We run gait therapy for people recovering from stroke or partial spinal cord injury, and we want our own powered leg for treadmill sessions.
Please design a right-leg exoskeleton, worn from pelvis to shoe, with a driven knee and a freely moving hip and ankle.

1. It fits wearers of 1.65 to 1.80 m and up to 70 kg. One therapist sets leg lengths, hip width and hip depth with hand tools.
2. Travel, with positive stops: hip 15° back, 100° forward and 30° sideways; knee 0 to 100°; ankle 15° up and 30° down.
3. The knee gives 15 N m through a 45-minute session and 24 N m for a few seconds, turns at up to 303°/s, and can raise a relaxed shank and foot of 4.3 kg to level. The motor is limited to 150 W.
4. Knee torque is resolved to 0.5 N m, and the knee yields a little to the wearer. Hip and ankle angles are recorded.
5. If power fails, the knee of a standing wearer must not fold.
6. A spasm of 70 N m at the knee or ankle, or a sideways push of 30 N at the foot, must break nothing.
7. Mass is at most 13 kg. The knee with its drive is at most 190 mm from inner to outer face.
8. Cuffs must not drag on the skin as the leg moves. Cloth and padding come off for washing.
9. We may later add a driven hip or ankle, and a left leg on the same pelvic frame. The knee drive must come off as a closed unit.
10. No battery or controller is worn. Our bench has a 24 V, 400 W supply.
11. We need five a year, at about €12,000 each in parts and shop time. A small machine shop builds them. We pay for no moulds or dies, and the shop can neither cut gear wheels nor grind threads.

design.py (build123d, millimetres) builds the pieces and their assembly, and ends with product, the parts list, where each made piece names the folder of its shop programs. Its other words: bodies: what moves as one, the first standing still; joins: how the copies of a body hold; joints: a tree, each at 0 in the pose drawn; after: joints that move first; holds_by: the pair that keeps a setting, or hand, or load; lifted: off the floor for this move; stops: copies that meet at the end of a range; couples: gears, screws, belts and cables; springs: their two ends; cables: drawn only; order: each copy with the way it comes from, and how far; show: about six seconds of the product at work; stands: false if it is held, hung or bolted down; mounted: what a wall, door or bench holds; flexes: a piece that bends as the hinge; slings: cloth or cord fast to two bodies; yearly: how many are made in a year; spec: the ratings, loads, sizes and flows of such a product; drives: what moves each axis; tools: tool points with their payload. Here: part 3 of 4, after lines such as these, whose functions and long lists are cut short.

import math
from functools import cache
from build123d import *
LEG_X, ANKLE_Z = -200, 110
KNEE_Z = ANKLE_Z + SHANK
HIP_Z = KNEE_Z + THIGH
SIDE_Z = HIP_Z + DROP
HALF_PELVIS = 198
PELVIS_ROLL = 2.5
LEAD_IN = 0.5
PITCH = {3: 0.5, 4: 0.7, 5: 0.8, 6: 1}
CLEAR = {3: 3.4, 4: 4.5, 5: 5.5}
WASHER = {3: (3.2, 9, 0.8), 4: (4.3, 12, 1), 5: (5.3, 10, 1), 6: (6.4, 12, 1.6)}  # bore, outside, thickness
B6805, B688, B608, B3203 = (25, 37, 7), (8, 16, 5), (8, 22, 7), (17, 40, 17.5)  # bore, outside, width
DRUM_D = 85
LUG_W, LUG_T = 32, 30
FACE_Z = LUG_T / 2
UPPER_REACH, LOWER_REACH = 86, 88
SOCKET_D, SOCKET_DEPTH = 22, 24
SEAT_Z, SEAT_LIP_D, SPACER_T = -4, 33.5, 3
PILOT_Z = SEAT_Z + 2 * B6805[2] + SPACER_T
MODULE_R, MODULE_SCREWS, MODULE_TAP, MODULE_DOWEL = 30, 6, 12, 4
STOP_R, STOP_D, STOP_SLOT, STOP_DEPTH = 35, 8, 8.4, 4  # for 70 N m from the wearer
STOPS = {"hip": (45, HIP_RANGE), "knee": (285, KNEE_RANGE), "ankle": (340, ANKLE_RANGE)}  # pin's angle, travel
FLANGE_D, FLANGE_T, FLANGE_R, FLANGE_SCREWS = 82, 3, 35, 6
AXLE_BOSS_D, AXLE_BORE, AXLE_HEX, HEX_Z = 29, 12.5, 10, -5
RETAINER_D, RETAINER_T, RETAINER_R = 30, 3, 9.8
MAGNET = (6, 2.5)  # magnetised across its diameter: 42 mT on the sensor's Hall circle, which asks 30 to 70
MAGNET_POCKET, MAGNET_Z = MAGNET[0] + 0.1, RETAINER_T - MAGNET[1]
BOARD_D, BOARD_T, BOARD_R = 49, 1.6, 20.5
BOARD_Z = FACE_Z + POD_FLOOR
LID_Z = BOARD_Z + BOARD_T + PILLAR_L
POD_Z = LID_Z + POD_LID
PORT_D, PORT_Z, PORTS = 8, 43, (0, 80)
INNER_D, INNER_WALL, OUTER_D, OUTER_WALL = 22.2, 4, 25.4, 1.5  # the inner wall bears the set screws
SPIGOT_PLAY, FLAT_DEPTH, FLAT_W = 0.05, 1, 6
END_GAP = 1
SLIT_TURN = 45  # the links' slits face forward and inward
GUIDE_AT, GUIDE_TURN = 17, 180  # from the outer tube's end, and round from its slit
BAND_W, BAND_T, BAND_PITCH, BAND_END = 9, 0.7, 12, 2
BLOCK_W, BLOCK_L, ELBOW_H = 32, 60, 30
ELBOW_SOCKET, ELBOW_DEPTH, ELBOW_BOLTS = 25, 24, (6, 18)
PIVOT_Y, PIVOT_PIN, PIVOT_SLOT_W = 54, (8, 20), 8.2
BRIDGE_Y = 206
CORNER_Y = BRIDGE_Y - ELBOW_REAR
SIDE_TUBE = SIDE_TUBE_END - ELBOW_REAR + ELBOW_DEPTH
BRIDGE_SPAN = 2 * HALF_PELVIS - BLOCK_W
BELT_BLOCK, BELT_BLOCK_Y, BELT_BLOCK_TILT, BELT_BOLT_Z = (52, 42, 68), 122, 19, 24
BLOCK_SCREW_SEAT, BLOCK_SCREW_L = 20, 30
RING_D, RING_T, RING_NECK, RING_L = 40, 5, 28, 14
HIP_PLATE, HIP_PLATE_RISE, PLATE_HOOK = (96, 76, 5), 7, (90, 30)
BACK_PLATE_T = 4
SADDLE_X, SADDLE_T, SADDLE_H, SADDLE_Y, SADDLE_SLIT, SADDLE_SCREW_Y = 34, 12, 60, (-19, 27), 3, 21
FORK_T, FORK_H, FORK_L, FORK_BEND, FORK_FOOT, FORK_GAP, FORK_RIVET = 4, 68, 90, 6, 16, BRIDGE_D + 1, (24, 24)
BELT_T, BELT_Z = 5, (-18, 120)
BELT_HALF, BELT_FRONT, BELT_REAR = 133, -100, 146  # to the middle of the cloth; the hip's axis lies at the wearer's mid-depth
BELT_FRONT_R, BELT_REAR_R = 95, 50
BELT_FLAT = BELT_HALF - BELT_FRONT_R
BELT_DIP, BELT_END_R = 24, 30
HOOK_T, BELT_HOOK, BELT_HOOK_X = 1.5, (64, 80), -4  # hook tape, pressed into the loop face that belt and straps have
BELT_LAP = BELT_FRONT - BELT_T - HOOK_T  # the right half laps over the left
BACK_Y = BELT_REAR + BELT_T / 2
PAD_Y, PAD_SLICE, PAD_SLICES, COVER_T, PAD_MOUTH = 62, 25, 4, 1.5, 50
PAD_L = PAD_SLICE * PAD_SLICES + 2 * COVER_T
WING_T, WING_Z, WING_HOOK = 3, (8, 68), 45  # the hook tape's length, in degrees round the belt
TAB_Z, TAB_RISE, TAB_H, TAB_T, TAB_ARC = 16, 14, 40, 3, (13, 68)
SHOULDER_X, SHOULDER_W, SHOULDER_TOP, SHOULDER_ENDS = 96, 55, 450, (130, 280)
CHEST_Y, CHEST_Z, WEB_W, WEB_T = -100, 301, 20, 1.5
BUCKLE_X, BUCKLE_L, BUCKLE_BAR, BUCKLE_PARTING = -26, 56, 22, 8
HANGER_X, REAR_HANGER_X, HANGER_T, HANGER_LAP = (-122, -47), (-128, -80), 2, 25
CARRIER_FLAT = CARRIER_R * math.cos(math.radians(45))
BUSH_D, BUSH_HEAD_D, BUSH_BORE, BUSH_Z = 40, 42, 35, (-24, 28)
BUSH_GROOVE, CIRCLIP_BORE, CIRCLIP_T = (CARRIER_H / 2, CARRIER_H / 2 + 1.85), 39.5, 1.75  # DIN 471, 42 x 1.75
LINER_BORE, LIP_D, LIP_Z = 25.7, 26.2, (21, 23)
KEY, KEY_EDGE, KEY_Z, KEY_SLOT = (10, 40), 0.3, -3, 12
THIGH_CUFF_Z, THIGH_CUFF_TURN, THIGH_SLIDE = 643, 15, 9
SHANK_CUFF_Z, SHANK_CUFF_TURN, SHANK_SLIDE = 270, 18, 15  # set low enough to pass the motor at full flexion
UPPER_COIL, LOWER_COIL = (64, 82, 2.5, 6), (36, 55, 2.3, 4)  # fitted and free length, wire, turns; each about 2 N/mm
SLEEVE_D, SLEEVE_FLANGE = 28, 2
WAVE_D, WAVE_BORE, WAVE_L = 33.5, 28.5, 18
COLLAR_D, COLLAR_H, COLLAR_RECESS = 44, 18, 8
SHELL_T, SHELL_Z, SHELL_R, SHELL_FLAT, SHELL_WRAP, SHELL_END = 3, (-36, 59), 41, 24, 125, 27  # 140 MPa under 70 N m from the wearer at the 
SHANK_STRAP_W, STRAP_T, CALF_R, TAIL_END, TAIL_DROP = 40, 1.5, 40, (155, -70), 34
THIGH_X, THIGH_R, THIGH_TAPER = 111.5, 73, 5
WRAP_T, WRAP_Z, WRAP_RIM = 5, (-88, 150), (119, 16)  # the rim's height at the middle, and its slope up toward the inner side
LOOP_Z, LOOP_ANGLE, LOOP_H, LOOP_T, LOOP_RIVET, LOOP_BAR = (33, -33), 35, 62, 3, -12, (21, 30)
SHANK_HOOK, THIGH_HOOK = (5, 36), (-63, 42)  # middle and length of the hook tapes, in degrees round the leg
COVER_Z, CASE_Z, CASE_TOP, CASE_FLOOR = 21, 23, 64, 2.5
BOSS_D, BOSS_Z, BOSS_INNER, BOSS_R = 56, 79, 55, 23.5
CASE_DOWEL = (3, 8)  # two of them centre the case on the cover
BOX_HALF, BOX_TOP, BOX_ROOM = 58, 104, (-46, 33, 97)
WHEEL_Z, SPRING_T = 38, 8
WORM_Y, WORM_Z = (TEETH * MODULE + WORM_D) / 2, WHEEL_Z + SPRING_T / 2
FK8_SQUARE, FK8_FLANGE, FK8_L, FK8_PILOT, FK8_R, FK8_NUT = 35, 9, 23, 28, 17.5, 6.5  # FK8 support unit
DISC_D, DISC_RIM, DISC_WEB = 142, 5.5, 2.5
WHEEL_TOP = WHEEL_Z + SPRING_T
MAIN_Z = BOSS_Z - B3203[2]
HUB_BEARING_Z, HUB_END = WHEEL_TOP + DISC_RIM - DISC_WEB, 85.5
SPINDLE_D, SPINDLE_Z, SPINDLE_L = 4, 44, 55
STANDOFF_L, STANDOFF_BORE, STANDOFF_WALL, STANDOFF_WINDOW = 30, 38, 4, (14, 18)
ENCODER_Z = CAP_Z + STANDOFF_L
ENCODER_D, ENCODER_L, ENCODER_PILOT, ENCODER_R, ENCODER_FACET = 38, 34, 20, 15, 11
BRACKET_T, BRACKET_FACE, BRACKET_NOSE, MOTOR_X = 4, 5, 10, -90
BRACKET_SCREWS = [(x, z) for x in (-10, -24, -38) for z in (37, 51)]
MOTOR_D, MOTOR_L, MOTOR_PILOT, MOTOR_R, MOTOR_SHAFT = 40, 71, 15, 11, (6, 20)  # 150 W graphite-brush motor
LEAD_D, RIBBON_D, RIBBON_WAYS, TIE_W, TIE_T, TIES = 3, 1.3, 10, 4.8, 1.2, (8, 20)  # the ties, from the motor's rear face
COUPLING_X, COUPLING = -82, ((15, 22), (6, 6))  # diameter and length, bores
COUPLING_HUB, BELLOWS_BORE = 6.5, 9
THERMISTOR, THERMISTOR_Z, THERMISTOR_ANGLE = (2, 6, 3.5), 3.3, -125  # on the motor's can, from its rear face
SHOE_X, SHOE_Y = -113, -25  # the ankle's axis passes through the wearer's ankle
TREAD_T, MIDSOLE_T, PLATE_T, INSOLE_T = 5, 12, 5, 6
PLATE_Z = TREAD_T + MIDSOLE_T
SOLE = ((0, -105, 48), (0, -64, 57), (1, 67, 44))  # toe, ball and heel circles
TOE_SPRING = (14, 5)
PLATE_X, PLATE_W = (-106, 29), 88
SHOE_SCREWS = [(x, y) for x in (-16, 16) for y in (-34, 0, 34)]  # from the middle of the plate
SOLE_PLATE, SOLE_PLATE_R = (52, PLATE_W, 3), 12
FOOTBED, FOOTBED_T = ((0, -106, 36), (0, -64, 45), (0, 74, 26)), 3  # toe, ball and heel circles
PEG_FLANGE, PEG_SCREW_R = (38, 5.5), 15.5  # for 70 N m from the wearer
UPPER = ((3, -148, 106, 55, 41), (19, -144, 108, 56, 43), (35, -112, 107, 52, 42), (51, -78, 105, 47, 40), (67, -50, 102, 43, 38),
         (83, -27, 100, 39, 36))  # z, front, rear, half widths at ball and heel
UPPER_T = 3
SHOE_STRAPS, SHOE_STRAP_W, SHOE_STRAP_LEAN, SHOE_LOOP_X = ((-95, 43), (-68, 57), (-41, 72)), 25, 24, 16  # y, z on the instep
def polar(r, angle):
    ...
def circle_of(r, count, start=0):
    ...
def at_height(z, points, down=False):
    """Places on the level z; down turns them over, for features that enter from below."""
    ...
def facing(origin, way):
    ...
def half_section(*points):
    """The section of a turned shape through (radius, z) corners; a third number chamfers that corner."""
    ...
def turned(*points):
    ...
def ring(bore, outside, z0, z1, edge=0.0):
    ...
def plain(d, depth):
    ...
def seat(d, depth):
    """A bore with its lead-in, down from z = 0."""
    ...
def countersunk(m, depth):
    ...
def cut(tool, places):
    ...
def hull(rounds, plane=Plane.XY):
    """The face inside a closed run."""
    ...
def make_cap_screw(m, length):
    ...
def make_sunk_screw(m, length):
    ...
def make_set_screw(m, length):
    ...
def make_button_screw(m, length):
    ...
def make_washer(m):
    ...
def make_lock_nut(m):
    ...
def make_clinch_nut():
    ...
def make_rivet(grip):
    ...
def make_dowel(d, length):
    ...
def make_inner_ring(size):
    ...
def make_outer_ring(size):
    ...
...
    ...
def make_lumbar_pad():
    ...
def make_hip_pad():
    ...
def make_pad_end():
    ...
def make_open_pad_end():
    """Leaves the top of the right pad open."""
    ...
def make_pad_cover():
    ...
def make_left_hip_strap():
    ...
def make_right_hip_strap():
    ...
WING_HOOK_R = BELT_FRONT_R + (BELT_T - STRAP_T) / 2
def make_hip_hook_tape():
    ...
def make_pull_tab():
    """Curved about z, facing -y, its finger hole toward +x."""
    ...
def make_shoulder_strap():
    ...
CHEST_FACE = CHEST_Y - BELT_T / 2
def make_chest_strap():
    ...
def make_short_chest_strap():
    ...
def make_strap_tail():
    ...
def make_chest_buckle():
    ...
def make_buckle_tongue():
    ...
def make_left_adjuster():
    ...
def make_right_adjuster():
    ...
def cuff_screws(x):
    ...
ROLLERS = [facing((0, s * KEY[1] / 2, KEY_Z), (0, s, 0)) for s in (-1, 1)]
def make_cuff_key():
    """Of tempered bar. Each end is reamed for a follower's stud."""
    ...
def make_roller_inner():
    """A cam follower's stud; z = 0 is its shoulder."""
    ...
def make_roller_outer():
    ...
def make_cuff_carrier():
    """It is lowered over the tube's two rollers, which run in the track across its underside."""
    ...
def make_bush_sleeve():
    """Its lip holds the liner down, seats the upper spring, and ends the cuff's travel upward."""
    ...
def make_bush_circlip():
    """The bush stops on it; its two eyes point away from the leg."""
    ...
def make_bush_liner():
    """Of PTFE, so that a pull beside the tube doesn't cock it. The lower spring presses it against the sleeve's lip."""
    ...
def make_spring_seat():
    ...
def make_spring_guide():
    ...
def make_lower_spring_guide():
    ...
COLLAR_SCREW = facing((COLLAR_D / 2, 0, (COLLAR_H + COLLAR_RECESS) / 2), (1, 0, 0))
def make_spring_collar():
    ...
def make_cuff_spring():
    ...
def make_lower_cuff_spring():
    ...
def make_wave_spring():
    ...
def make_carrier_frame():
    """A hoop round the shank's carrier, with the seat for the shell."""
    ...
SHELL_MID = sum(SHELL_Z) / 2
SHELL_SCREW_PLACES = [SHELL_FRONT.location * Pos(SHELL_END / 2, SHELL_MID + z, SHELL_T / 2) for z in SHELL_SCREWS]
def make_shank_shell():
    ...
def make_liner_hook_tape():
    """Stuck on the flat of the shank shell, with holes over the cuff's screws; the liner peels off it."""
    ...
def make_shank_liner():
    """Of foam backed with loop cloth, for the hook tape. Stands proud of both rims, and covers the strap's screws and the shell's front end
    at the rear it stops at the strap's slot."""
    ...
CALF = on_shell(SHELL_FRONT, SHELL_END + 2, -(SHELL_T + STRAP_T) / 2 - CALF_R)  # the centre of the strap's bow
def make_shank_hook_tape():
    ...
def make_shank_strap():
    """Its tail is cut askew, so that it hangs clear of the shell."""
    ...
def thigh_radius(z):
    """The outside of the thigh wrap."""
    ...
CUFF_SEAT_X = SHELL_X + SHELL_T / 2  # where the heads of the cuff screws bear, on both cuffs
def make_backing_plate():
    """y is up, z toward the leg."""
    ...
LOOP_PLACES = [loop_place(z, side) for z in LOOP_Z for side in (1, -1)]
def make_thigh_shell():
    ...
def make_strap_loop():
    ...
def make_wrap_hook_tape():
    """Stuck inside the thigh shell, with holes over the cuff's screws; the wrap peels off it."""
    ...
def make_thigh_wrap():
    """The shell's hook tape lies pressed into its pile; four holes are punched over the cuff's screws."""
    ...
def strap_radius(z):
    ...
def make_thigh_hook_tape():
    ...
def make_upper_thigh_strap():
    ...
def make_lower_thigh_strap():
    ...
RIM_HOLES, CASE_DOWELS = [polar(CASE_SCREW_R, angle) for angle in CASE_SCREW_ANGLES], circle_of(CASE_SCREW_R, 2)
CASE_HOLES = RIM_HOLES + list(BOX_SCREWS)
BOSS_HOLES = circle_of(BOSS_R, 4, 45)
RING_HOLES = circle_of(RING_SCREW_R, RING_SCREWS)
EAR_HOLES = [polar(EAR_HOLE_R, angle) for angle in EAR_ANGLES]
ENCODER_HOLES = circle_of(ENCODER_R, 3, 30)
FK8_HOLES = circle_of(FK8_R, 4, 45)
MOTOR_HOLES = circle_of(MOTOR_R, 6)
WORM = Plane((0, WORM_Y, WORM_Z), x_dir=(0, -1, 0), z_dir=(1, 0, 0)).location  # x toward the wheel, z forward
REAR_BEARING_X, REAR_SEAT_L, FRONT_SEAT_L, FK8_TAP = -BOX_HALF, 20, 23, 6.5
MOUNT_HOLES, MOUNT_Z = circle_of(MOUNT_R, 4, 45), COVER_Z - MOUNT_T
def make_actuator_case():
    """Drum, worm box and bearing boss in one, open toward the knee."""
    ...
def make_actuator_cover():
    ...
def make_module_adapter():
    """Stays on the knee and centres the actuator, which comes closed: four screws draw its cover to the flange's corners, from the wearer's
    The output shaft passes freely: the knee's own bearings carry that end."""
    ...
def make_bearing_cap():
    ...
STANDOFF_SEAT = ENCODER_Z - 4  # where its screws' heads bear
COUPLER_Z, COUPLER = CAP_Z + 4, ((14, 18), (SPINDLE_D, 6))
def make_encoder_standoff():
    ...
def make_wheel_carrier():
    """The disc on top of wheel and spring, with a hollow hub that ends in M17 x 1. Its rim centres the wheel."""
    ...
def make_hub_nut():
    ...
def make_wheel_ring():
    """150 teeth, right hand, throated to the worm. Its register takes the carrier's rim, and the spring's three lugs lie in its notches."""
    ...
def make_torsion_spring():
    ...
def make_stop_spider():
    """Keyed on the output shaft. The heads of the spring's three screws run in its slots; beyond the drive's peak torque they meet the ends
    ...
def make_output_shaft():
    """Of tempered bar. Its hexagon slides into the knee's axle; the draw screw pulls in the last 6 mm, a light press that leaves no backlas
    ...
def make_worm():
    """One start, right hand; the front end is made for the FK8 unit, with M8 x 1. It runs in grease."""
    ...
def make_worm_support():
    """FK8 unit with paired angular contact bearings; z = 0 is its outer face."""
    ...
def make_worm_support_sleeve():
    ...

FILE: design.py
def make_worm_nut():
    with BuildPart() as nut:
        with BuildSketch():
            RegularPolygon(7, 6, major_radius=False)
        extrude(amount=FK8_NUT)
        add(turned((0, 0), (5.5, 0), (8.2, 1.5), (8.2, FK8_NUT, 1.2), (0, FK8_NUT)), mode=Mode.INTERSECT)
        Hole(4)
    return nut.part


def bracket_side():
    with BuildSketch(Plane.XY.offset(CASE_Z)) as side:
        Polygon((MOTOR_X, WORM_Y - 21), (MOTOR_X + BRACKET_FACE, WORM_Y - 21), (MOTOR_X + BRACKET_FACE, BOX_TOP), (BRACKET_NOSE, BOX_TOP),
                (BRACKET_NOSE, BOX_TOP + 1), (BRACKET_NOSE - 3, BOX_TOP + BRACKET_T), (MOTOR_X, BOX_TOP + BRACKET_T), align=None)
        fillet([v for v in side.vertices() if math.dist((v.X, v.Y), (MOTOR_X + BRACKET_FACE, BOX_TOP)) < 0.01], 5.5)
    return side.sketch


def make_motor_bracket():
    """An angle: one leg lies on the worm box, the other carries the motor."""
    with BuildPart() as bracket:
        extrude(bracket_side(), CASE_TOP - CASE_Z)
        chamfer(bracket.edges().filter_by(Axis.X).group_by(Axis.Y)[0], 8)
        face = WORM * Pos(0, 0, MOTOR_X + BRACKET_FACE)
        cut(seat(MOTOR_PILOT, BRACKET_FACE), [WORM * Pos(0, 0, MOTOR_X) * Rot(180, 0, 0)])
        cut(plain(CLEAR[3], BRACKET_FACE), [face * Pos(*hole) for hole in MOTOR_HOLES])
        cut(countersunk(4, BRACKET_T), [facing((x, BOX_TOP + BRACKET_T, z), (0, 1, 0)) for x, z in BRACKET_SCREWS])
    return bracket.part


def make_motor():
    """z = 0 is its flange; the two terminals stand on the rear face."""
    with BuildPart() as motor:
        revolve(half_section((MOTOR_SHAFT[0] / 2 + 0.05, 2), (MOTOR_PILOT / 2 - 0.01, 2, 0.3), (MOTOR_PILOT / 2 - 0.01, 0), (MOTOR_D / 2, 0, 0.8),
                             (MOTOR_D / 2, -MOTOR_L, 1.2), (0, -MOTOR_L), (0, 3 - MOTOR_L), (12, 3 - MOTOR_L), (12, -6), (MOTOR_SHAFT[0] / 2 + 0.05, -6)), Axis.Z)
        cut(plain(3, 5.5), at_height(0, MOTOR_HOLES))
        with Locations(*[(*polar(17.5, angle), -MOTOR_L - 3) for angle in (-25, 25)]):
            Box(0.8, 3, 6)
    return motor.part


def make_motor_rotor():
    return turned((0, 4 - MOTOR_L), (11.5, 4 - MOTOR_L), (11.5, -6.2), (MOTOR_SHAFT[0] / 2, -6.2), (MOTOR_SHAFT[0] / 2, MOTOR_SHAFT[1], LEAD_IN), (0, MOTOR_SHAFT[1]))


def make_motor_encoder():
    with BuildPart() as encoder:
        add(ring(0, 30, -11, 0, 0.8))
        with Locations((0, -15, -5.5)):
            Box(15, 6, 5)
    return encoder.part


def make_motor_thermistor():
    """Bonded to the motor's can, whose axis is z."""
    with BuildPart() as thermistor:
        with Locations((MOTOR_D / 2, 0, 0)):
            Box(2 * THERMISTOR[0], *THERMISTOR[1:])
        Cylinder(MOTOR_D / 2, THERMISTOR[2], mode=Mode.SUBTRACT)
    return thermistor.part


RIBBON_Y, LEAD_X = -(MOTOR_D + RIBBON_D) / 2 - 0.1, (MOTOR_D + LEAD_D) / 2 + 0.1  # where they lie along the motor


def make_cable_tie():
    """Holds the two leads and the ribbon on the motor, and takes their pull off the terminals."""
    def loop(grow):
        motor, edge = (0, 0, MOTOR_D / 2 + grow), (RIBBON_WAYS - 1) * RIBBON_D / 2
        ribbon = [(s * edge, RIBBON_Y, RIBBON_D / 2 + 0.1 + grow) for s in (-1, 1)]
        leads = [(LEAD_X, s * (LEAD_D / 2 + 0.1), LEAD_D / 2 + 0.1 + grow) for s in (-1, 1)]
        return hull([motor, *ribbon, motor, *leads])

    with BuildPart() as tie:
        extrude(loop(TIE_T), TIE_W / 2, both=True)
        with Locations(Rot(0, 0, 60) * Pos(MOTOR_D / 2 + 3, 0, 0)):
            Box(5, 7, TIE_W + 2)
        extrude(loop(0), TIE_W, both=True, mode=Mode.SUBTRACT)
    return tie.part


def coupling_screws(size, bores):
    """Where the tips of its two set screws bear."""
    return [facing((-bore / 2, 0, z), (-1, 0, 0)) for bore, z in zip(bores, (3.5, size[1] - 3.5))]


def coupling(size, bores):
    """Shaft coupling with a set screw on each shaft."""
    d, length = size
    with BuildPart() as part:
        revolve(half_section((bores[0] / 2, 0), (d / 2, 0, LEAD_IN), (d / 2, length, LEAD_IN), (bores[1] / 2, length), (bores[1] / 2, length / 2),
                             *([(bores[0] / 2, length / 2)] if bores[0] != bores[1] else [])), Axis.Z)
        for z in (-2, 0, 2):
            add(ring(d - 3, d, length / 2 + z - 0.3, length / 2 + z + 0.3), mode=Mode.SUBTRACT)
        cut(ring(0, 3, -1, d), coupling_screws(size, bores))
    return part.part


def make_motor_coupling():
    """Only its hubs hold the shafts; their ends stand free in the steel bellows, which takes 0.15 of offset."""
    with BuildPart() as part:
        add(coupling(*COUPLING))
        add(ring(0, BELLOWS_BORE, COUPLING_HUB, COUPLING[0][1] - COUPLING_HUB), mode=Mode.SUBTRACT)
    return part.part


def make_encoder_coupling():
    return coupling(*COUPLER)


ENCODER_TURN = Rot(0, 0, -25)
ENCODER_GLAND = ENCODER_TURN * facing((ENCODER_D / 2 + 5, 0, ENCODER_L - 7), (1, 0, 0))


def make_output_encoder():
    """z = 0 is its flange: 20 mm pilot, three M3 on 30 mm. The cable leaves from a slanted facet."""
    with BuildPart() as encoder:
        revolve(half_section((3.05, -3), (ENCODER_PILOT / 2 - 0.01, -3, 0.3), (ENCODER_PILOT / 2 - 0.01, 0), (ENCODER_D / 2, 0), (ENCODER_D / 2, 4),
                             (ENCODER_D / 2 - 0.5, 4), (ENCODER_D / 2 - 0.5, 4.6), (ENCODER_D / 2, 4.6),
                             (ENCODER_D / 2, ENCODER_L), (0, ENCODER_L), (0, 12), (3.05, 12)), Axis.Z)
        fillet(encoder.edges().group_by(Axis.Z)[-1].filter_by(GeomType.CIRCLE), 3)
        split(bisect_by=Plane(ENCODER_TURN * facing((ENCODER_D / 2, 0, ENCODER_L - ENCODER_FACET), (1, 0, 1))), keep=Keep.BOTTOM)
        cut(plain(3, 6), at_height(0, ENCODER_HOLES, down=True))
        with Locations(ENCODER_GLAND):
            add(plain(8, 14))
    return encoder.part


def make_encoder_shaft():
    return ring(0, 6, -16, 11.8, 0.3)

def make_bench_plug():
    """Keyed multipole plug that takes all of the knee's cables to the drive; it lies on the floor."""
    with BuildPart() as plug:
        Box(48, 52, 16, align=(Align.MAX, Align.CENTER, Align.MIN))
        chamfer(plug.edges().filter_by(Axis.X), 2)
        with BuildSketch(Plane.YZ.offset(-48)):
            with Locations((0, 8)):
                Trapezoid(42, 9, 100)
        extrude(amount=-6)
    return plug.part


# ======================================================================== foot
PEG_X = LEG_X - SHOE_X
PEG_L = SOCKET_DEPTH - 0.5
PEG_HOLES = circle_of(PEG_SCREW_R, 4, 45)
PEG_END = PLATE_T + PEG_FLANGE[1]


def make_foot_peg():
    """Goes up through the foot plate into the ankle's lug; its flange is screwed under the plate."""
    r, flange = (SOCKET_D - SPIGOT_PLAY) / 2, PEG_FLANGE[0] / 2
    with BuildPart() as peg:
        revolve(half_section((0, -PEG_L), (r, -PEG_L, LEAD_IN), (r, PLATE_T), (flange, PLATE_T), (flange, PEG_END, LEAD_IN), (0, PEG_END)), Axis.Z)
        spigot_flats(SOCKET_D / 2)
        cut(plain(CLEAR[4], PEG_FLANGE[1]), at_height(PEG_END, PEG_HOLES))
    return peg.part


def plate_outline(grow=0.0):
    with BuildSketch() as outline:
        with Locations((sum(PLATE_X) / 2, 0)):
            RectangleRounded(PLATE_X[1] - PLATE_X[0] + 2 * grow, PLATE_W + 2 * grow, 3 + grow)
    return outline.sketch


PLATE_HOLES = [(PEG_X + x, y) for x, y in PEG_HOLES] + SHOE_SCREWS


def make_foot_plate():
    with BuildPart() as plate:
        extrude(plate_outline(), PLATE_T)
        cut(plain(SOCKET_D + 0.3, PLATE_T), [Pos(PEG_X, 0, PLATE_T)])
        cut(plain(4, PLATE_T), at_height(PLATE_T, PLATE_HOLES))
    return plate.part


def sole_plate_outline(grow=0.0):
    with BuildSketch() as outline:
        RectangleRounded(SOLE_PLATE[0] + 2 * grow, SOLE_PLATE[1] + 2 * grow, SOLE_PLATE_R + grow)
    return outline.sketch


def make_sole_plate():
    """Let into the shoe's sole, which it clamps on the foot plate: about 1 MPa on the leather under 70 N m at the ankle's stop."""
    with BuildPart() as plate:
        extrude(sole_plate_outline(), SOLE_PLATE[2])
        cut(countersunk(4, SOLE_PLATE[2]), at_height(SOLE_PLATE[2], SHOE_SCREWS))
    return plate.part


def make_footbed():
    """Lies loose in the shoe, over the sole plate and its screws."""
    with BuildPart() as footbed:
        extrude(hull([*FOOTBED, FOOTBED[1]]), FOOTBED_T, dir=(0, 0, 1))
    return footbed.part


def sole_outline(inset=0.0, short=0.0):
    (x, y, r), ball, heel = [(x, y, r - inset) for x, y, r in SOLE]
    return hull([(x, y + short, r), ball, heel, ball])


def make_tread():
    with BuildPart() as tread:
        extrude(sole_outline(1, TOE_SPRING[0]), TREAD_T, dir=(0, 0, 1))
    return tread.part


def make_midsole():
    with BuildPart() as midsole:
        extrude(sole_outline(0, TOE_SPRING[1]), MIDSOLE_T, dir=(0, 0, 1))
    return midsole.part


def make_sole_filler():
    with BuildPart() as filler:
        extrude(sole_outline(), PLATE_T, dir=(0, 0, 1))
        extrude(Pos(0, -SHOE_Y) * plate_outline(0.3), PLATE_T, mode=Mode.SUBTRACT)
    return filler.part


def last_outline(row, grow):
    """Points round the shoe's upper at one of its levels, from the heel."""
    _, front, rear, ball, heel = row
    full = lambda v: math.copysign(abs(v) ** 0.8, v)
    return [(full(x) * (grow + ball + (heel - ball) * min(max(y + 0.45, 0), 1)), (front + rear) / 2 + full(y) * (grow + (rear - front) / 2))
            for x, y in circle_of(1, 16, 90)]


def last(grow, rows):
    """The shoe's upper, grown all round by that much."""
    with BuildPart() as body:
        for row in rows:
            points = last_outline(row, grow)
            with BuildSketch(Plane.XY.offset(row[0] + grow)):
                make_face(Edge.make_spline(points, periodic=True, parameters=list(range(len(points) + 1))))
        loft()
    return body.part


def laid_on_shoe(plans, height):
    """Raises those plans, each in the plane of its strap, by that height off the upper."""
    with BuildPart() as raised:
        for plan, (y, z) in zip(plans, SHOE_STRAPS):
            extrude(Location((0, y, z), (SHOE_STRAP_LEAN, 0, 0)) * plan, 80, both=True)
        add(last(height, UPPER), mode=Mode.INTERSECT)
        split(bisect_by=Plane.XY.offset(UPPER[1][0]), keep=Keep.TOP)
    return raised.part


def make_shoe():
    """Leather shoe, size 40; three hook-and-loop straps fold back through loops on the inner side."""
    with BuildSketch() as strap:
        with Locations((SHOE_LOOP_X - 50, 0)):
            RectangleRounded(100, SHOE_STRAP_W, 2)
    with BuildSketch() as loop:
        with Locations((SHOE_LOOP_X + 1, 0)):
            RectangleRounded(10, SHOE_STRAP_W + 5, 2.5)
            Rectangle(6, SHOE_STRAP_W + 1, mode=Mode.SUBTRACT)
        with Locations((SHOE_LOOP_X + 14, 0)):
            RectangleRounded(18, SHOE_STRAP_W - 2, 3)
    with BuildPart() as shoe:
        add(laid_on_shoe([strap.sketch] * 3, UPPER_T))
        add(laid_on_shoe([loop.sketch] * 3, UPPER_T - 1))
        add(last(0, UPPER))
        extrude(sole_outline(0.5), INSOLE_T, dir=(0, 0, 1))
        add(last(-UPPER_T, [(INSOLE_T + UPPER_T, *UPPER[0][1:]), *UPPER[1:], (99, -4, 99, 36, 34)]), mode=Mode.SUBTRACT)
        extrude(Pos(0, -SHOE_Y, INSOLE_T) * sole_plate_outline(0.3), -SOLE_PLATE[2], mode=Mode.SUBTRACT)
        cut(plain(CLEAR[4], INSOLE_T), at_height(INSOLE_T, [(x, y - SHOE_Y) for x, y in SHOE_SCREWS]))
    return shoe.part


# ======================================================================== places
def joint_frame(z):
    return Plane((LEG_X, 0, z), x_dir=(0, -1, 0), z_dir=(-1, 0, 0)).location


HIP, KNEE, ANKLE = JOINTS = [joint_frame(z) for z in (HIP_Z, KNEE_Z, ANKLE_Z)]
PODS = [HIP, ANKLE]
PELVIS = Pos(LEG_X, 0, SIDE_Z) * Rot(0, PELVIS_ROLL, 0) * Pos(HALF_PELVIS, 0, 0)
YOKES = [Pos(LEG_X, 0, SIDE_Z), PELVIS * Pos(HALF_PELVIS, 0, 0)]  # right, left
SIDES = [PELVIS * Pos(side * HALF_PELVIS, 0, 0) for side in (-1, 1)]
BLOCKS = [place * Pos(0, BELT_BLOCK_Y, 0) * Rot(0, 0, turn) * Rot(0, BELT_BLOCK_TILT, 0) for place, turn in zip(SIDES, (180, 0))]
THIGH_CUFF = Pos(LEG_X, 0, THIGH_CUFF_Z) * Rot(0, 0, THIGH_CUFF_TURN)
SHANK_CUFF = Pos(LEG_X, 0, SHANK_CUFF_Z) * Rot(0, 0, SHANK_CUFF_TURN)
CUFFS = [THIGH_CUFF, SHANK_CUFF]
FOOT, SHOE = Pos(SHOE_X, 0, 0), Pos(SHOE_X, SHOE_Y, 0)
DRIVE = KNEE * WORM
COUPLINGS = [DRIVE * Pos(0, 0, COUPLING_X) * Rot(0, 0, 90), KNEE * Pos(0, 0, COUPLER_Z) * Rot(0, 0, -90)]
LANDING, FLOOR_BEND = (-670, 90), 70  # where the cables reach the floor
BENCH = Pos(LANDING[0] - FLOOR_BEND, -560, 0) * Rot(0, 0, 90)  # where they end, with slack for the leg's whole swing


def frame(origin, x, z):
    return Plane(origin, x_dir=x, z_dir=z).location


def on_leg(z, turn=0):
    return Pos(LEG_X, 0, z) * Rot(0, 0, turn)


def clamp_place(place, turn, flip=False):
    """turn: where the screw housing lies about the tube; flip: the head points the other way."""
    return place * Rot(0, 0, turn) * (Pos(0, 0, BAND_W) * Rot(180, 0, 0) if flip else Pos())


HANGER_Z = (THIGH_CUFF_Z + WRAP_RIM[0] - 26, SIDE_Z + BELT_Z[0] + HANGER_LAP)


def hanger_form(side, centre, radius, grow=0.0):
    """What a suspension strap lies on: the thigh wrap below, a bend of the belt above, and slack between them. side -1 is the front."""
    thigh = [(THIGH_CUFF * Pos(THIGH_X, 0, z), thigh_radius(z) + grow) for z in (WRAP_RIM[0] - 40, WRAP_RIM[0] + 18)]
    belt = [(PELVIS * Pos(*centre, BELT_Z[0] + z), radius + BELT_T / 2 + grow) for z in (-4, HANGER_LAP + 22)]
    slack = (Pos((thigh[1][0].position + belt[0][0].position) / 2 + Vector(0, 14 * side, 0)), (thigh[1][1] + belt[0][1]) / 2)
    with BuildPart() as form:
        for place, r in (*thigh, slack, *belt):
            with BuildSketch(Plane(place.position, x_dir=(0, -side, 0), z_dir=place.z_axis.direction)):
                Circle(r)
        loft(ruled=True)
    return form.part


def hanger(edges, side, centre, radius):
    """Elastic webbing that hangs the thigh wrap from the belt, sewn to both; it gives as the hip turns and as the thigh is let out."""
    with BuildPart() as strap:
        with Locations((edges[0], centre[1] + side * 60, HANGER_Z[0])):
            Box(edges[1] - edges[0], 120, HANGER_Z[1] - HANGER_Z[0], align=(Align.MIN, Align.CENTER, Align.MIN))
        add(hanger_form(side, centre, radius, HANGER_T), mode=Mode.INTERSECT)
        add(hanger_form(side, centre, radius), mode=Mode.SUBTRACT)
    return strap.part


def make_suspension_strap():
    return hanger(HANGER_X, -1, (-BELT_FLAT, BELT_LAP + BELT_FRONT_R), BELT_FRONT_R)


def make_rear_suspension_strap():
    return hanger(REAR_HANGER_X, 1, (BELT_REAR_R - BELT_HALF, BELT_REAR - BELT_REAR_R), BELT_REAR_R)


def spring_ends(cuff_z, below, above):
    """The fixed and the moving end of a cuff's lower spring, and of its upper one."""
    return (cuff_z + BUSH_Z[0] - below, cuff_z + BUSH_Z[0]), (cuff_z + LIP_Z[1] + above, cuff_z + LIP_Z[1])


WAVE_ENDS, COIL_ENDS = spring_ends(THIGH_CUFF_Z, WAVE_L, WAVE_L), spring_ends(SHANK_CUFF_Z, LOWER_COIL[0], UPPER_COIL[0])
THIGH_SEATS, SHANK_SEATS = [[on_leg(low), on_leg(high) * Rot(180, 0, 0)] for (low, _), (high, _) in (WAVE_ENDS, COIL_ENDS)]
COLLAR = on_leg(COIL_ENDS[1][0] + SLEEVE_FLANGE - COLLAR_RECESS, 180)
ROLLER_PLACES = [cuff * place for cuff in CUFFS for place in ROLLERS]
THIGH_HOOKS = [THIGH_CUFF * Pos(THIGH_X, 0, z) * Rot(0, 0, side * THIGH_HOOK[0]) * Pos(strap_radius(z), 0, 0) for z in LOOP_Z for side in (1, -1)]
UP_MOUTHS = [joint * frame((0, UPPER_REACH, 0), (1, 0, 0), (0, 1, 0)) for joint in JOINTS]
DOWN_MOUTHS = [joint * frame((0, -LOWER_REACH, 0), (1, 0, 0), (0, -1, 0)) for joint in JOINTS]
ARM_MOUTHS = [place * frame((0, CORNER_Y, 0), (0, 0, 1), (0, -1, 0)) for place in SIDES]
SLIT_WAY = (*polar(1, SLIT_TURN - 90), 0)
BRIDGE_MOUTHS = [PELVIS * frame((s * BRIDGE_SPAN / 2, BRIDGE_Y, 0), (0, 0, 1), (-s, 0, 0)) for s in (-1, 1)]
GUIDES = [*[place * guide_place(LINK_KEYWAY[0], END_GAP + GUIDE_AT) for place in DOWN_MOUTHS[:2]],
          *[place * guide_place(*BRIDGE_SEAT[:2]) for place in BRIDGE_MOUTHS], UP_MOUTHS[0] * guide_place(*STUB_SEAT[:2])]
SIDE_TUBES = [yoke * frame((0, PLUG_Y, 0), (0, 0, 1), (0, 1, 0)) for yoke in YOKES]
CLAMPS = [
    clamp_place(on_leg(HIP_Z + UPPER_REACH + END_GAP + BAND_END), -90, True),  # drop tube
    clamp_place(on_leg(THIGH_TOP - BAND_PITCH), -90, True),  # thigh length, two clamps
    clamp_place(on_leg(THIGH_TOP - 2 * BAND_PITCH), -45, True),
    clamp_place(on_leg(WAVE_ENDS[1][0] + SLEEVE_FLANGE), 90),  # holds the thigh cuff's upper spring
    clamp_place(on_leg(WAVE_ENDS[0][0] - SLEEVE_FLANGE - BAND_W), 0, True),  # knee's stub; its head points forward
    clamp_place(on_leg(SHANK_TOP - BAND_END - BAND_W), 100, True),  # shank length
    clamp_place(on_leg(COIL_ENDS[0][0] - SLEEVE_FLANGE - BAND_W), 0, True),
    *[clamp_place(place * Pos(0, 0, SIDE_TUBE - BAND_END - BAND_W), 0, flip) for place, flip in zip(SIDE_TUBES, (True, False))],  # pivots
    *[clamp_place(place * Pos(0, 0, END_GAP + BAND_END), 0, flip) for place, flip in zip(BRIDGE_MOUTHS, (True, False))],  # widths
]
ARM_CLAMP = clamp_place(ARM_MOUTHS[0] * Pos(0, 0, CORNER_Y - BELT_BLOCK_Y - BELT_BLOCK[1] / 2 - RING_T - BAND_W), 0)  # backs the right belt block
BACK = PELVIS * frame((0, BACK_Y + BACK_PLATE_T, 0), (1, 0, 0), (0, -1, 0))
SADDLES = [PELVIS * frame((s * SADDLE_X, BRIDGE_Y, 0), (0, 0, 1), (-1, 0, 0)) for s in (-1, 1)]
SADDLE_SEATS = [PELVIS * facing((s * (FORK_X + FORK_T / 2), BRIDGE_Y + y, z), (s, 0, 0)) for s in (-1, 1) for z, y in SADDLE_HOLES]
BELT_SEATS = [BACK * Pos(x, z, BACK_PLATE_T + BELT_T) for x, z in BELT_SCREWS + SHOULDER_SCREWS]
HIP_PLATES = [place * frame((-BELT_BLOCK[0] / 2, 0, 0), (0, -1, 0), (-1, 0, 0)) for place in BLOCKS]
WING_HOOKS = [PELVIS * Pos(side * BELT_FLAT, front + BELT_FRONT_R, sum(WING_Z) / 2) * Rot(0, 0, side * WING_HOOK / 2 - 90) * Pos(WING_HOOK_R, 0, 0)
              for side, front in ((-1, BELT_LAP), (1, BELT_FRONT))]
CHEST = PELVIS * frame((0, CHEST_FACE, CHEST_Z), (1, 0, 0), (0, -1, 0))
PAD_SIDES = [PELVIS * frame((0, PAD_Y, 0), (-1, 0, 0), (0, 1, 0)), PELVIS * frame((0, PAD_Y + PAD_L, 0), (1, 0, 0), (0, -1, 0))]
TABS = [PELVIS * Pos(side * BELT_FLAT, front + BELT_FRONT_R, TAB_Z + TAB_RISE * (side > 0)) * Rot(0, 0, side * sum(TAB_ARC) / 2) * Rot(0, 90 - 90 * side, 0)
        for side, front in ((-1, BELT_LAP), (1, BELT_FRONT))]
LEAD_PLUGS = [frame((LEG_X + 13, -LUG_W / 2, HIP_Z - LOWER_REACH + 8), (-1, 0, 0), (0, 0, 1)), ANKLE * frame((DRUM_D / 2, 0, PORT_Z - 1), (0, 0, 1), (0, 1, 0))]
LOOSE_PLUG = frame((LEG_X - 74, -22, ANKLE_Z + 46), (0, 1, 0), (1, 0, 0.5))
STRAP_SEATS = [SHANK_CUFF * place * Pos(0, 0, -SHELL_T - STRAP_T) * Rot(180, 0, 0) for place in SHELL_SCREW_PLACES]  # inside the shank strap
TILTS = [YOKES[0] * frame((0, -BLOCK_W / 2, 0), (1, 0, 0), (0, -1, 0)),  # one on each side of the right pivot
         SIDES[0] * frame((0, BRIDGE_Y + BLOCK_W / 2, 0), (-1, 0, 0), (0, 1, 0))]

if __name__ == "__main__":
    housing, arm, axle, magnet_retainer = make_joint_housing(), make_joint_arm(), make_joint_axle(), make_magnet_retainer()
    inner_spacer, outer_spacer = make_inner_spacer(), make_outer_spacer()
    sensor_case, sensor_lid, board, pillar = make_sensor_case(), make_sensor_lid(), make_sensor_board(), make_pillar()
    magnet, socket, lead_plug = ring(0, MAGNET[0], 0, MAGNET[1], 0.2), make_sensor_socket(), make_lead_plug()
    slider, rear_arm, pivot_plug, drop_tube, side_tube = make_slider_tube(), make_rear_arm(), make_pivot_plug(), make_drop_tube(), make_side_tube()
    bridge_slider, band_clamp, clamp_screw = make_bridge_slider(), make_band_clamp(), make_clamp_screw()
    elbow, belt_block, block_ring, hip_plate, saddle = make_elbow(), make_belt_block(), make_block_ring(), make_hip_plate(), make_saddle()
    hip_pad, pad_cover, pad_end, pull_tab, shoulder_strap = make_hip_pad(), make_pad_cover(), make_pad_end(), make_pull_tab(), make_shoulder_strap()
    carrier, sleeve, liner, spring_seat = make_cuff_carrier(), make_bush_sleeve(), make_bush_liner(), make_spring_seat()
    wave, strap_loop, thigh_hook_tape = make_wave_spring(), make_strap_loop(), make_thigh_hook_tape()
    cuff_key, roller_inner, roller_outer, circlip = make_cuff_key(), make_roller_inner(), make_roller_outer(), make_bush_circlip()
    back_fork, plate_hook_tape, hip_hook_tape, clinch_nut = make_back_fork(), make_plate_hook_tape(), make_hip_hook_tape(), make_clinch_nut()
    bearing_zs = (SEAT_Z, PILOT_Z - B6805[2])
    outward = Rot(0, 90, 0)
    assembly = Compound(children=[
        *[joint * housing for joint in JOINTS],  # Joint housing
        *[joint * arm for joint in JOINTS],  # Joint arm
        *[joint * axle for joint in JOINTS],  # Joint axle
        *[joint * Pos(0, 0, z) * make_inner_ring(B6805) for joint in JOINTS for z in bearing_zs],  # Joint bearing inner
        *[joint * Pos(0, 0, z) * make_outer_ring(B6805) for joint in JOINTS for z in bearing_zs],  # Joint bearing outer
        *[joint * Pos(0, 0, SEAT_Z + B6805[2]) * inner_spacer for joint in JOINTS],  # Inner spacer
        *[joint * Pos(0, 0, SEAT_Z + B6805[2]) * outer_spacer for joint in JOINTS],  # Outer spacer
        KNEE * Pos(0, 0, PILOT_Z) * make_retainer(),  # Retainer-1
        *[pod * Pos(0, 0, PILOT_Z) * magnet_retainer for pod in PODS],  # Magnet retainer
        *[joint * place * make_sunk_screw(3, 10) for joint in JOINTS for place in at_height(PILOT_Z + RETAINER_T, RETAINER_HOLES)],  # Retainer screw
        *[joint * place * make_sunk_screw(3, 10) for joint in JOINTS for place in at_height(-FACE_Z - FLANGE_T, FLANGE_HOLES, down=True)],  # Flange screw
        *[joint * Pos(*polar(STOP_R, angle), -FACE_Z) * make_dowel(STOP_D, 12) for joint, (angle, _) in zip(JOINTS, STOPS.values())],  # Stop pin
        *[joint * Pos(*DOWEL_HOLE, FACE_Z - 6) * make_dowel(MODULE_DOWEL, 14) for joint in JOINTS],  # Module dowel
        *[joint * place * make_set_screw(5, 6) for joint in JOINTS for reach in (UPPER_REACH, -LOWER_REACH) for place in lug_screws(reach)],  # Lug screw
        *[pod * sensor_case for pod in PODS],  # Sensor case
        *[pod * place * make_cap_screw(5, 12) for pod in PODS for place in at_height(BOARD_Z, MODULE_HOLES)],  # Sensor case screw
        *[pod * Pos(0, 0, PILOT_Z + MAGNET_Z) * magnet for pod in PODS],  # Magnet
        *[pod * Pos(0, 0, BOARD_Z) * board for pod in PODS],  # Sensor board
        *[pod * place * pillar for pod in PODS for place in at_height(BOARD_Z + BOARD_T, BOARD_HOLES)],  # Pillar
        *[pod * Pos(0, 0, LID_Z) * sensor_lid for pod in PODS],  # Sensor lid
        *[pod * place * make_sunk_screw(3, 8) for pod in PODS for place in at_height(POD_Z, BOARD_HOLES)],  # Lid screw
        *[pod * port(angle) * socket for pod, angle in zip(PODS, PORTS)],  # Sensor socket
        HIP * port(PORTS[1]) * make_port_plug(),  # Port plug-1
        HIP * make_tape(),  # Tape-1
        *[place * lead_plug for place in LEAD_PLUGS],  # Lead plug
        LOOSE_PLUG * Pos(0, -4, -7) * lead_plug,  # Signal plug-1
        UP_MOUTHS[0] * make_stub_tube(),  # Stub tube-1
        UP_MOUTHS[1] * make_knee_stub(),  # Knee stub-1
        UP_MOUTHS[2] * make_ankle_stub(),  # Ankle stub-1
        *[place * slider for place in DOWN_MOUTHS[:2]],  # Slider tube
        *[place * bridge_slider for place in BRIDGE_MOUTHS],  # Bridge slider
        *[place * rear_arm for place in ARM_MOUTHS],  # Rear arm
        *[place * make_guide_key() for place in GUIDES],  # Guide key
        *[place * pivot_plug for place in SIDE_TUBES],  # Pivot plug
        *[yoke * Pos(0, PIVOT_Y, -PIVOT_PIN[1] / 2) * make_dowel(*PIVOT_PIN) for yoke in YOKES],  # Pivot pin
        frame((LEG_X, 0, THIGH_TOP), SLIT_WAY, (0, 0, -1)) * make_thigh_tube(),  # Thigh tube-1
        frame((LEG_X, 0, SHANK_TOP), SLIT_WAY, (0, 0, -1)) * make_shank_tube(),  # Shank tube-1
        BRIDGE_MOUTHS[0] * Pos(0, 0, END_GAP) * make_bridge_tube(),  # Bridge tube-1
        *[yoke * frame((0, 0, ELBOW_DEPTH - ELBOW_H / 2), (0, -1, 0), (0, 0, -1)) * drop_tube for yoke in YOKES],  # Drop tube
        *[place * side_tube for place in SIDE_TUBES],  # Side tube
        *[place * band_clamp for place in CLAMPS],  # Band clamp
        *[place * clamp_axis(OUTER_D) * clamp_screw for place in CLAMPS],  # Clamp screw
        ARM_CLAMP * make_arm_clamp(),  # Arm clamp-1
        ARM_CLAMP * clamp_axis(INNER_D) * clamp_screw,  # Clamp screw-12
        *[yoke * elbow for yoke in YOKES],  # Elbow
        *[yoke * facing((side * BLOCK_W / 2, y, z), (side, 0, 0)) * make_cap_screw(4, 40) for yoke, side in zip(YOKES, (-1, 1)) for y, z in ELBOW_HOLES],  # Elbow bolt
        *[yoke * facing((-side * BLOCK_W / 2, y, z), (-side, 0, 0)) * make_lock_nut(4) for yoke, side in zip(YOKES, (-1, 1)) for y, z in ELBOW_HOLES],  # Elbow nut
        SIDES[0] * Pos(0, BRIDGE_Y, 0) * make_right_corner(),  # Right corner-1
        *[place * make_tilt_sensor() for place in TILTS],  # Tilt sensor
        SIDES[1] * Pos(0, BRIDGE_Y, 0) * make_left_corner(),  # Left corner-1
        *[place * Pos(way * x, BRIDGE_Y + y, BLOCK_W / 2) * make_set_screw(5, 6) for place, way in zip(SIDES, (1, -1)) for x, y in CORNER_HOLES],  # Corner screw
        *[place * belt_block for place in BLOCKS],  # Belt block
        *[place * facing((0, way * BELT_BLOCK[1] / 2, 0), (0, way, 0)) * block_ring for place in BLOCKS for way in (-1, 1)],  # Block ring
        *[place * BLOCK_SCREW * make_cap_screw(5, BLOCK_SCREW_L) for place in BLOCKS],  # Block screw
        *[place * hip_plate for place in HIP_PLATES],  # Hip plate
        *[place * Pos(0, 0, HIP_PLATE[2]) * plate_hook_tape for place in HIP_PLATES],  # Plate hook tape
        *[place * facing((-BELT_BLOCK[0] / 2 - HIP_PLATE[2], 0, s * BELT_BOLT_Z), (-1, 0, 0)) * make_sunk_screw(5, 65) for place in BLOCKS for s in (-1, 1)],  # Block bolt
        *[place * Pos(BELT_BLOCK[0] / 2, 0, s * BELT_BOLT_Z) * outward * make_washer(5) for place in BLOCKS for s in (-1, 1)],  # Block washer
        *[place * Pos(BELT_BLOCK[0] / 2 + 1, 0, s * BELT_BOLT_Z) * outward * make_lock_nut(5) for place in BLOCKS for s in (-1, 1)],  # Block nut
        BACK * make_back_plate(),  # Back plate-1
        *[PELVIS * Pos(0, BACK_Y + BACK_PLATE_T, 0) * Rot(0, turn, 0) * back_fork for turn in (180, 0)],  # Back fork
        *[BACK * Pos(x, z, BACK_PLATE_T) * make_rivet(BACK_PLATE_T + FORK_T) for x, z in FORK_RIVETS],  # Fork rivet
        *[place * saddle for place in SADDLES],  # Saddle
        *[place * make_washer(5) for place in SADDLE_SEATS],  # Saddle washer
        *[place * Pos(0, 0, WASHER[5][2]) * make_cap_screw(5, 16) for place in SADDLE_SEATS],  # Saddle bolt
        *[place * SADDLE_JAWS[0] * make_cap_screw(4, 40) for place in SADDLES],  # Saddle screw
        PELVIS * make_left_belt(),  # Left belt-1
        PELVIS * make_right_belt(),  # Right belt-1
        PELVIS * Pos(BELT_HOOK_X, (BELT_FRONT + BELT_LAP) / 2, (sum(BELT_Z) - BELT_DIP) / 2) * make_belt_hook_tape(),  # Belt hook tape-1
        BACK * Pos(0, sum(BELT_Z) / 2, BACK_PLATE_T + BELT_T) * make_lumbar_pad(),  # Lumbar pad-1
        *[place * make_washer(4) for place in BELT_SEATS],  # Belt washer
        *[place * Pos(0, 0, WASHER[4][2]) * make_button_screw(4, 10) for place in BELT_SEATS],  # Belt screw
        *[place * Pos(0, 0, COVER_T + k * PAD_SLICE) * hip_pad for place in PAD_SIDES for k in range(PAD_SLICES)],  # Hip pad
        *[place * pad_cover for place in PAD_SIDES],  # Pad cover
        PAD_SIDES[0] * make_open_pad_end(),  # Open pad end-1
        *[PAD_SIDES[k] * Pos(0, 0, z) * pad_end for k, z in ((0, PAD_L - COVER_T), (1, 0), (1, PAD_L - COVER_T))],  # Pad end
        PELVIS * make_left_hip_strap(),  # Left hip strap-1
        PELVIS * make_right_hip_strap(),  # Right hip strap-1
        *[place * hip_hook_tape for place in WING_HOOKS],  # Hip hook tape
        *[place * pull_tab for place in TABS],  # Pull tab
        *[PELVIS * frame((s * SHOULDER_X, 0, 0), (0, 1, 0), (1, 0, 0)) * shoulder_strap for s in (-1, 1)],  # Shoulder strap
        CHEST * make_chest_strap(),  # Chest strap-1
        CHEST * make_short_chest_strap(),  # Short chest strap-1
        CHEST * Pos(BUCKLE_X, 0, 0) * make_chest_buckle(),  # Chest buckle-1
        CHEST * Pos(BUCKLE_X, 0, 0) * make_buckle_tongue(),  # Buckle tongue-1
        CHEST * frame((16, 0, 1.5 * WEB_T), (0, 0, -1), (1, 0, 0)) * make_strap_tail(),  # Strap tail-1
        PELVIS * make_left_adjuster(),  # Left adjuster-1
        PELVIS * make_right_adjuster(),  # Right adjuster-1

        Pos() * make_suspension_strap(),  # Suspension strap-1
        Pos() * make_rear_suspension_strap(),  # Rear suspension strap-1
        *[cuff * carrier for cuff in CUFFS],  # Cuff carrier
        *[cuff * sleeve for cuff in CUFFS],  # Bush sleeve
        *[cuff * Pos(0, 0, BUSH_GROOVE[0]) * circlip for cuff in CUFFS],  # Bush circlip
        *[cuff * liner for cuff in CUFFS],  # Bush liner
        *[cuff * facing((0, 0, KEY_Z), (0, 1, 0)) * cuff_key for cuff in CUFFS],  # Cuff key
        *[place * roller_inner for place in ROLLER_PLACES],  # Roller inner
        *[place * roller_outer for place in ROLLER_PLACES],  # Roller outer
        *[cuff * place * make_button_screw(4, 16) for cuff in CUFFS for place in cuff_screws(CUFF_SEAT_X)],  # Cuff screw
        *[on_leg(min(ends)) * wave for ends in WAVE_ENDS],  # Wave spring
        *[place * spring_seat for place in THIGH_SEATS],  # Spring seat
        on_leg(min(COIL_ENDS[0])) * make_lower_cuff_spring(),  # Lower cuff spring-1
        on_leg(min(COIL_ENDS[1])) * make_cuff_spring(),  # Cuff spring-1
        SHANK_SEATS[0] * make_lower_spring_guide(),  # Lower spring guide-1
        SHANK_SEATS[1] * make_spring_guide(),  # Spring guide-1
        COLLAR * make_spring_collar(),  # Spring collar-1
        COLLAR * COLLAR_SCREW * Pos(0, 0, 8 - (COLLAR_D - OUTER_D) / 2) * make_set_screw(5, 8),  # Collar screw-1
        THIGH_CUFF * frame((CARRIER_FLAT, 0, 0), (0, 1, 0), (1, 0, 0)) * make_backing_plate(),  # Backing plate-1
        THIGH_CUFF * make_thigh_shell(),  # Thigh shell-1
        *[THIGH_CUFF * place * strap_loop for place in LOOP_PLACES],  # Strap loop
        *[THIGH_CUFF * place * Pos(LOOP_RIVET, 0, LOOP_T) * make_rivet(2 * LOOP_T) for place in LOOP_PLACES],  # Loop rivet
        THIGH_CUFF * make_wrap_hook_tape(),  # Wrap hook tape-1
        THIGH_CUFF * make_thigh_wrap(),  # Thigh wrap-1
        THIGH_CUFF * make_upper_thigh_strap(),  # Upper thigh strap-1
        THIGH_CUFF * make_lower_thigh_strap(),  # Lower thigh strap-1
        *[place * thigh_hook_tape for place in THIGH_HOOKS],  # Thigh hook tape
        SHANK_CUFF * make_carrier_frame(),  # Carrier frame-1
        SHANK_CUFF * make_shank_shell(),  # Shank shell-1
        SHANK_CUFF * make_liner_hook_tape(),  # Liner hook tape-1
        SHANK_CUFF * make_shank_liner(),  # Shank liner-1
        SHANK_CUFF * make_shank_strap(),  # Shank strap-1
        SHANK_CUFF * Pos(*CALF, SHELL_MID) * Rot(0, 0, SHANK_HOOK[0]) * Pos(CALF_R, 0, 0) * make_shank_hook_tape(),  # Shank hook tape-1
        *[place * make_washer(3) for place in STRAP_SEATS],  # Strap washer
        *[place * Pos(0, 0, WASHER[3][2]) * make_button_screw(3, 6) for place in STRAP_SEATS],  # Strap screw
        KNEE * make_module_adapter(),  # Module adapter-1
        KNEE * make_actuator_cover(),  # Actuator cover-1
        *[KNEE * place * make_sunk_screw(5, 16) for place in at_height(COVER_Z, MODULE_HOLES)],  # Adapter screw
        *[KNEE * place * clinch_nut for place in at_height(CASE_Z, MOUNT_HOLES)],  # Mount nut
        *[KNEE * place * make_sunk_screw(5, 10) for place in at_height(MOUNT_Z, MOUNT_HOLES, down=True)],  # Mount screw
        KNEE * make_actuator_case(),  # Actuator case-1
        *[KNEE * place * make_dowel(*CASE_DOWEL) for place in at_height(COVER_Z, CASE_DOWELS)],  # Case dowel
        *[KNEE * place * make_button_screw(3, 8) for place in at_height(COVER_Z, CASE_HOLES, down=True)],  # Cover screw
        KNEE * Pos(0, 0, MAIN_Z) * make_inner_ring(B3203),  # Main bearing inner-1
        KNEE * Pos(0, 0, MAIN_Z) * make_outer_ring(B3203),  # Main bearing outer-1
        KNEE * make_wheel_carrier(),  # Wheel carrier-1
        KNEE * Pos(0, 0, BOSS_Z) * make_hub_nut(),  # Hub nut-1
        KNEE * make_wheel_ring(),  # Wheel ring-1
        *[KNEE * place * make_sunk_screw(3, 12) for place in at_height(WHEEL_TOP + DISC_RIM, RING_HOLES)],  # Ring screw
        KNEE * make_torsion_spring(),  # Torsion spring-1
        *[KNEE * place * make_cap_screw(4, 14) for place in at_height(WHEEL_Z, EAR_HOLES, down=True)],  # Spring screw
        KNEE * make_output_shaft(),  # Output shaft-1
        KNEE * make_stop_spider(),  # Stop spider-1
        KNEE * Pos(0, 0, HEX_Z - WASHER[6][2]) * make_washer(6),  # Draw washer-1
        KNEE * Pos(0, 0, HEX_Z - WASHER[6][2]) * Rot(180, 0, 0) * make_cap_screw(6, 12),  # Draw screw-1
        KNEE * Pos(0, 0, HUB_BEARING_Z) * make_inner_ring(B688),  # Hub bearing inner-1
        KNEE * Pos(0, 0, HUB_BEARING_Z) * make_outer_ring(B688),  # Hub bearing outer-1
        KNEE * Pos(0, 0, SPINDLE_Z) * make_dowel(SPINDLE_D, SPINDLE_L),  # Encoder spindle-1
        KNEE * make_bearing_cap(),  # Bearing cap-1
        KNEE * make_encoder_standoff(),  # Encoder standoff-1
        *[KNEE * place * make_cap_screw(3, 40) for place in at_height(STANDOFF_SEAT, BOSS_HOLES)],  # Standoff screw
        COUPLINGS[1] * make_encoder_coupling(),  # Encoder coupling-1
        KNEE * Pos(0, 0, ENCODER_Z) * make_output_encoder(),  # Output encoder-1
        KNEE * Pos(0, 0, ENCODER_Z) * make_encoder_shaft(),  # Encoder shaft-1
        *[KNEE * place * make_cap_screw(3, 8) for place in at_height(ENCODER_Z - STANDOFF_WALL, ENCODER_HOLES, down=True)],  # Encoder screw
        DRIVE * make_worm(),  # Worm-1
        DRIVE * Pos(0, 0, BOX_HALF) * make_worm_support(),  # Worm support-1
        DRIVE * Pos(0, 0, BOX_HALF) * make_worm_support_sleeve(),  # Worm support sleeve-1
        DRIVE * Pos(0, 0, BOX_HALF) * make_worm_nut(),  # Worm nut-1
        *[DRIVE * place * make_cap_screw(3, 10) for place in at_height(BOX_HALF - 4, FK8_HOLES)],  # Support screw
        DRIVE * Pos(0, 0, REAR_BEARING_X) * make_inner_ring(B608),  # Worm bearing inner-1
        DRIVE * Pos(0, 0, REAR_BEARING_X) * make_outer_ring(B608),  # Worm bearing outer-1
        COUPLINGS[0] * make_motor_coupling(),  # Motor coupling-1
        *[place * tip * Pos(0, 0, 4) * make_set_screw(3, 4) for place, sizes in zip(COUPLINGS, (COUPLING, COUPLER)) for tip in coupling_screws(*sizes)],  # Coupling screw
        KNEE * make_motor_bracket(),  # Motor bracket-1
        *[KNEE * facing((x, BOX_TOP + BRACKET_T, z), (0, 1, 0)) * make_sunk_screw(4, 10) for x, z in BRACKET_SCREWS],  # Bracket screw
        DRIVE * Pos(0, 0, MOTOR_X) * make_motor(),  # Motor-1
        DRIVE * Pos(0, 0, MOTOR_X) * make_motor_rotor(),  # Motor rotor-1
        DRIVE * Pos(0, 0, MOTOR_X - MOTOR_L) * make_motor_encoder(),  # Motor encoder-1
        DRIVE * Pos(0, 0, MOTOR_X - MOTOR_L + THERMISTOR_Z) * Rot(0, 0, THERMISTOR_ANGLE) * make_motor_thermistor(),  # Motor thermistor-1
        *[DRIVE * place * make_cap_screw(3, 8) for place in at_height(MOTOR_X + BRACKET_FACE, MOTOR_HOLES)],  # Motor screw
        *[DRIVE * Pos(0, 0, MOTOR_X - MOTOR_L + z) * make_cable_tie() for z in TIES],  # Cable tie
        BENCH * make_bench_plug(),  # Bench plug-1
        DOWN_MOUTHS[2] * make_foot_peg(),  # Foot peg-1
        FOOT * Pos(0, 0, PLATE_Z) * make_foot_plate(),  # Foot plate-1
        *[DOWN_MOUTHS[2] * place * make_cap_screw(4, 10) for place in at_height(PEG_END, PEG_HOLES)],  # Peg screw
        SHOE * make_tread(),  # Tread-1
        SHOE * Pos(0, 0, TREAD_T) * make_midsole(),  # Midsole-1
        SHOE * Pos(0, 0, PLATE_Z) * make_sole_filler(),  # Sole filler-1
        SHOE * Pos(0, 0, PLATE_Z + PLATE_T) * make_shoe(),  # Shoe-1
        FOOT * Pos(0, 0, PLATE_Z + PLATE_T + INSOLE_T - SOLE_PLATE[2]) * make_sole_plate(),  # Sole plate-1
        SHOE * Pos(0, 0, PLATE_Z + PLATE_T + INSOLE_T) * make_footbed(),  # Footbed-1
        *[FOOT * place * make_sunk_screw(4, 10) for place in at_height(PLATE_Z + PLATE_T + INSOLE_T, SHOE_SCREWS)],  # Shoe screw
    ])


# ======================================================================== product
def nos(piece, first, last=None):
    return [f"{piece}-{k}" for k in range(first, (last or first) + 1)]


def batch(piece, k, size):
    """The k-th set of that many copies."""
    return nos(piece, (k - 1) * size + 1, k * size)


def ones(*pieces, k=1):
    return [f"{piece}-{k}" for piece in pieces]


def point(place, *local):
    return [round(v, 3) for v in (place * Pos(*(local or (0, 0, 0)))).position]


def way(place, *local):
    return [round(v, 5) for v in (place * Pos(*local)).position - place.position]


def made(material, finish, *pieces, **more):
    return {piece: {"folder": piece.lower().replace(" ", "_"), "material": material, "finish": finish, **more} for piece in pieces}


def bought(name, *pieces, **more):
    return {piece: {"bought": name, **more} for piece in pieces}


def threads(d, pitch, holes, z0, z1, male=False):
    return [{"male": male, "d": d, "pitch": pitch, "from": [x, y, z0], "to": [x, y, z1]} for x, y in holes]


def coupling_threads(size, bores):
    return [{"male": False, "d": 3, "pitch": PITCH[3], "from": point(tip), "to": point(tip, 0, 0, (size[0] - bore) / 2)}
            for tip, bore in zip(coupling_screws(size, bores), bores)]


def clamps(*ks):
    return [name for k in ks for name in ones("Band clamp", "Clamp screw", k=k)]


STUBS, RETAINERS = ones("Stub tube", "Knee stub", "Ankle stub"), ["Magnet retainer-1", "Retainer-1", "Magnet retainer-2"]
CORNERS, ARM_CLAMP_PARTS = ones("Right corner", "Left corner"), ["Arm clamp-1", f"Clamp screw-{len(CLAMPS) + 1}"]


def upper_half(k):
    return [*ones("Joint housing", "Outer spacer", "Module dowel", k=k), STUBS[k - 1], *batch("Joint bearing outer", k, 2), *batch("Lug screw", 2 * k - 1, 2)]


def lower_half(k):
    return [*ones("Joint arm", "Joint axle", "Inner spacer", "Stop pin", k=k), RETAINERS[k - 1], *batch("Joint bearing inner", k, 2), *batch("Retainer screw", k, 3),
            *batch("Flange screw", k, 6), *batch("Lug screw", 2 * k, 2)]


def side_parts(k):
    return [CORNERS[k - 1], f"Guide key-{k + 2}", *ones("Bridge slider", "Rear arm", "Belt block", "Block screw", "Hip plate", "Plate hook tape", k=k),
            *batch("Corner screw", k, 4), *[copy for piece in ("Block ring", "Block bolt", "Block washer", "Block nut") for copy in batch(piece, k, 2)]]


def pod_parts(k):
    return [*ones("Sensor case", "Sensor board", "Sensor lid", "Sensor socket", k=k), *batch("Sensor case screw", k, 6), *batch("Pillar", k, 3),
            *batch("Lid screw", k, 3)]


def yoke_parts(k):
    return [*ones("Elbow", "Drop tube", "Side tube", "Pivot plug", "Pivot pin", k=k), *batch("Elbow bolt", k, 4), *batch("Elbow nut", k, 4), *clamps(7 + k)]


def slider_parts(k):
    return [*ones("Cuff carrier", "Bush sleeve", "Bush circlip", "Bush liner", k=k), *batch("Cuff screw", k, 4)]


def key_parts(k):
    return [f"Cuff key-{k}", *batch("Roller inner", k, 2)]


def put(copies, direction, travel, **more):
    return {"put": [copies] if isinstance(copies, str) else list(copies), "from": list(direction), "travel": travel, **more}


def group(name, first, *steps):
    return {"group": name, "steps": [{"put": [first]}, *steps]}


def back(direction):
    return [-v for v in direction]
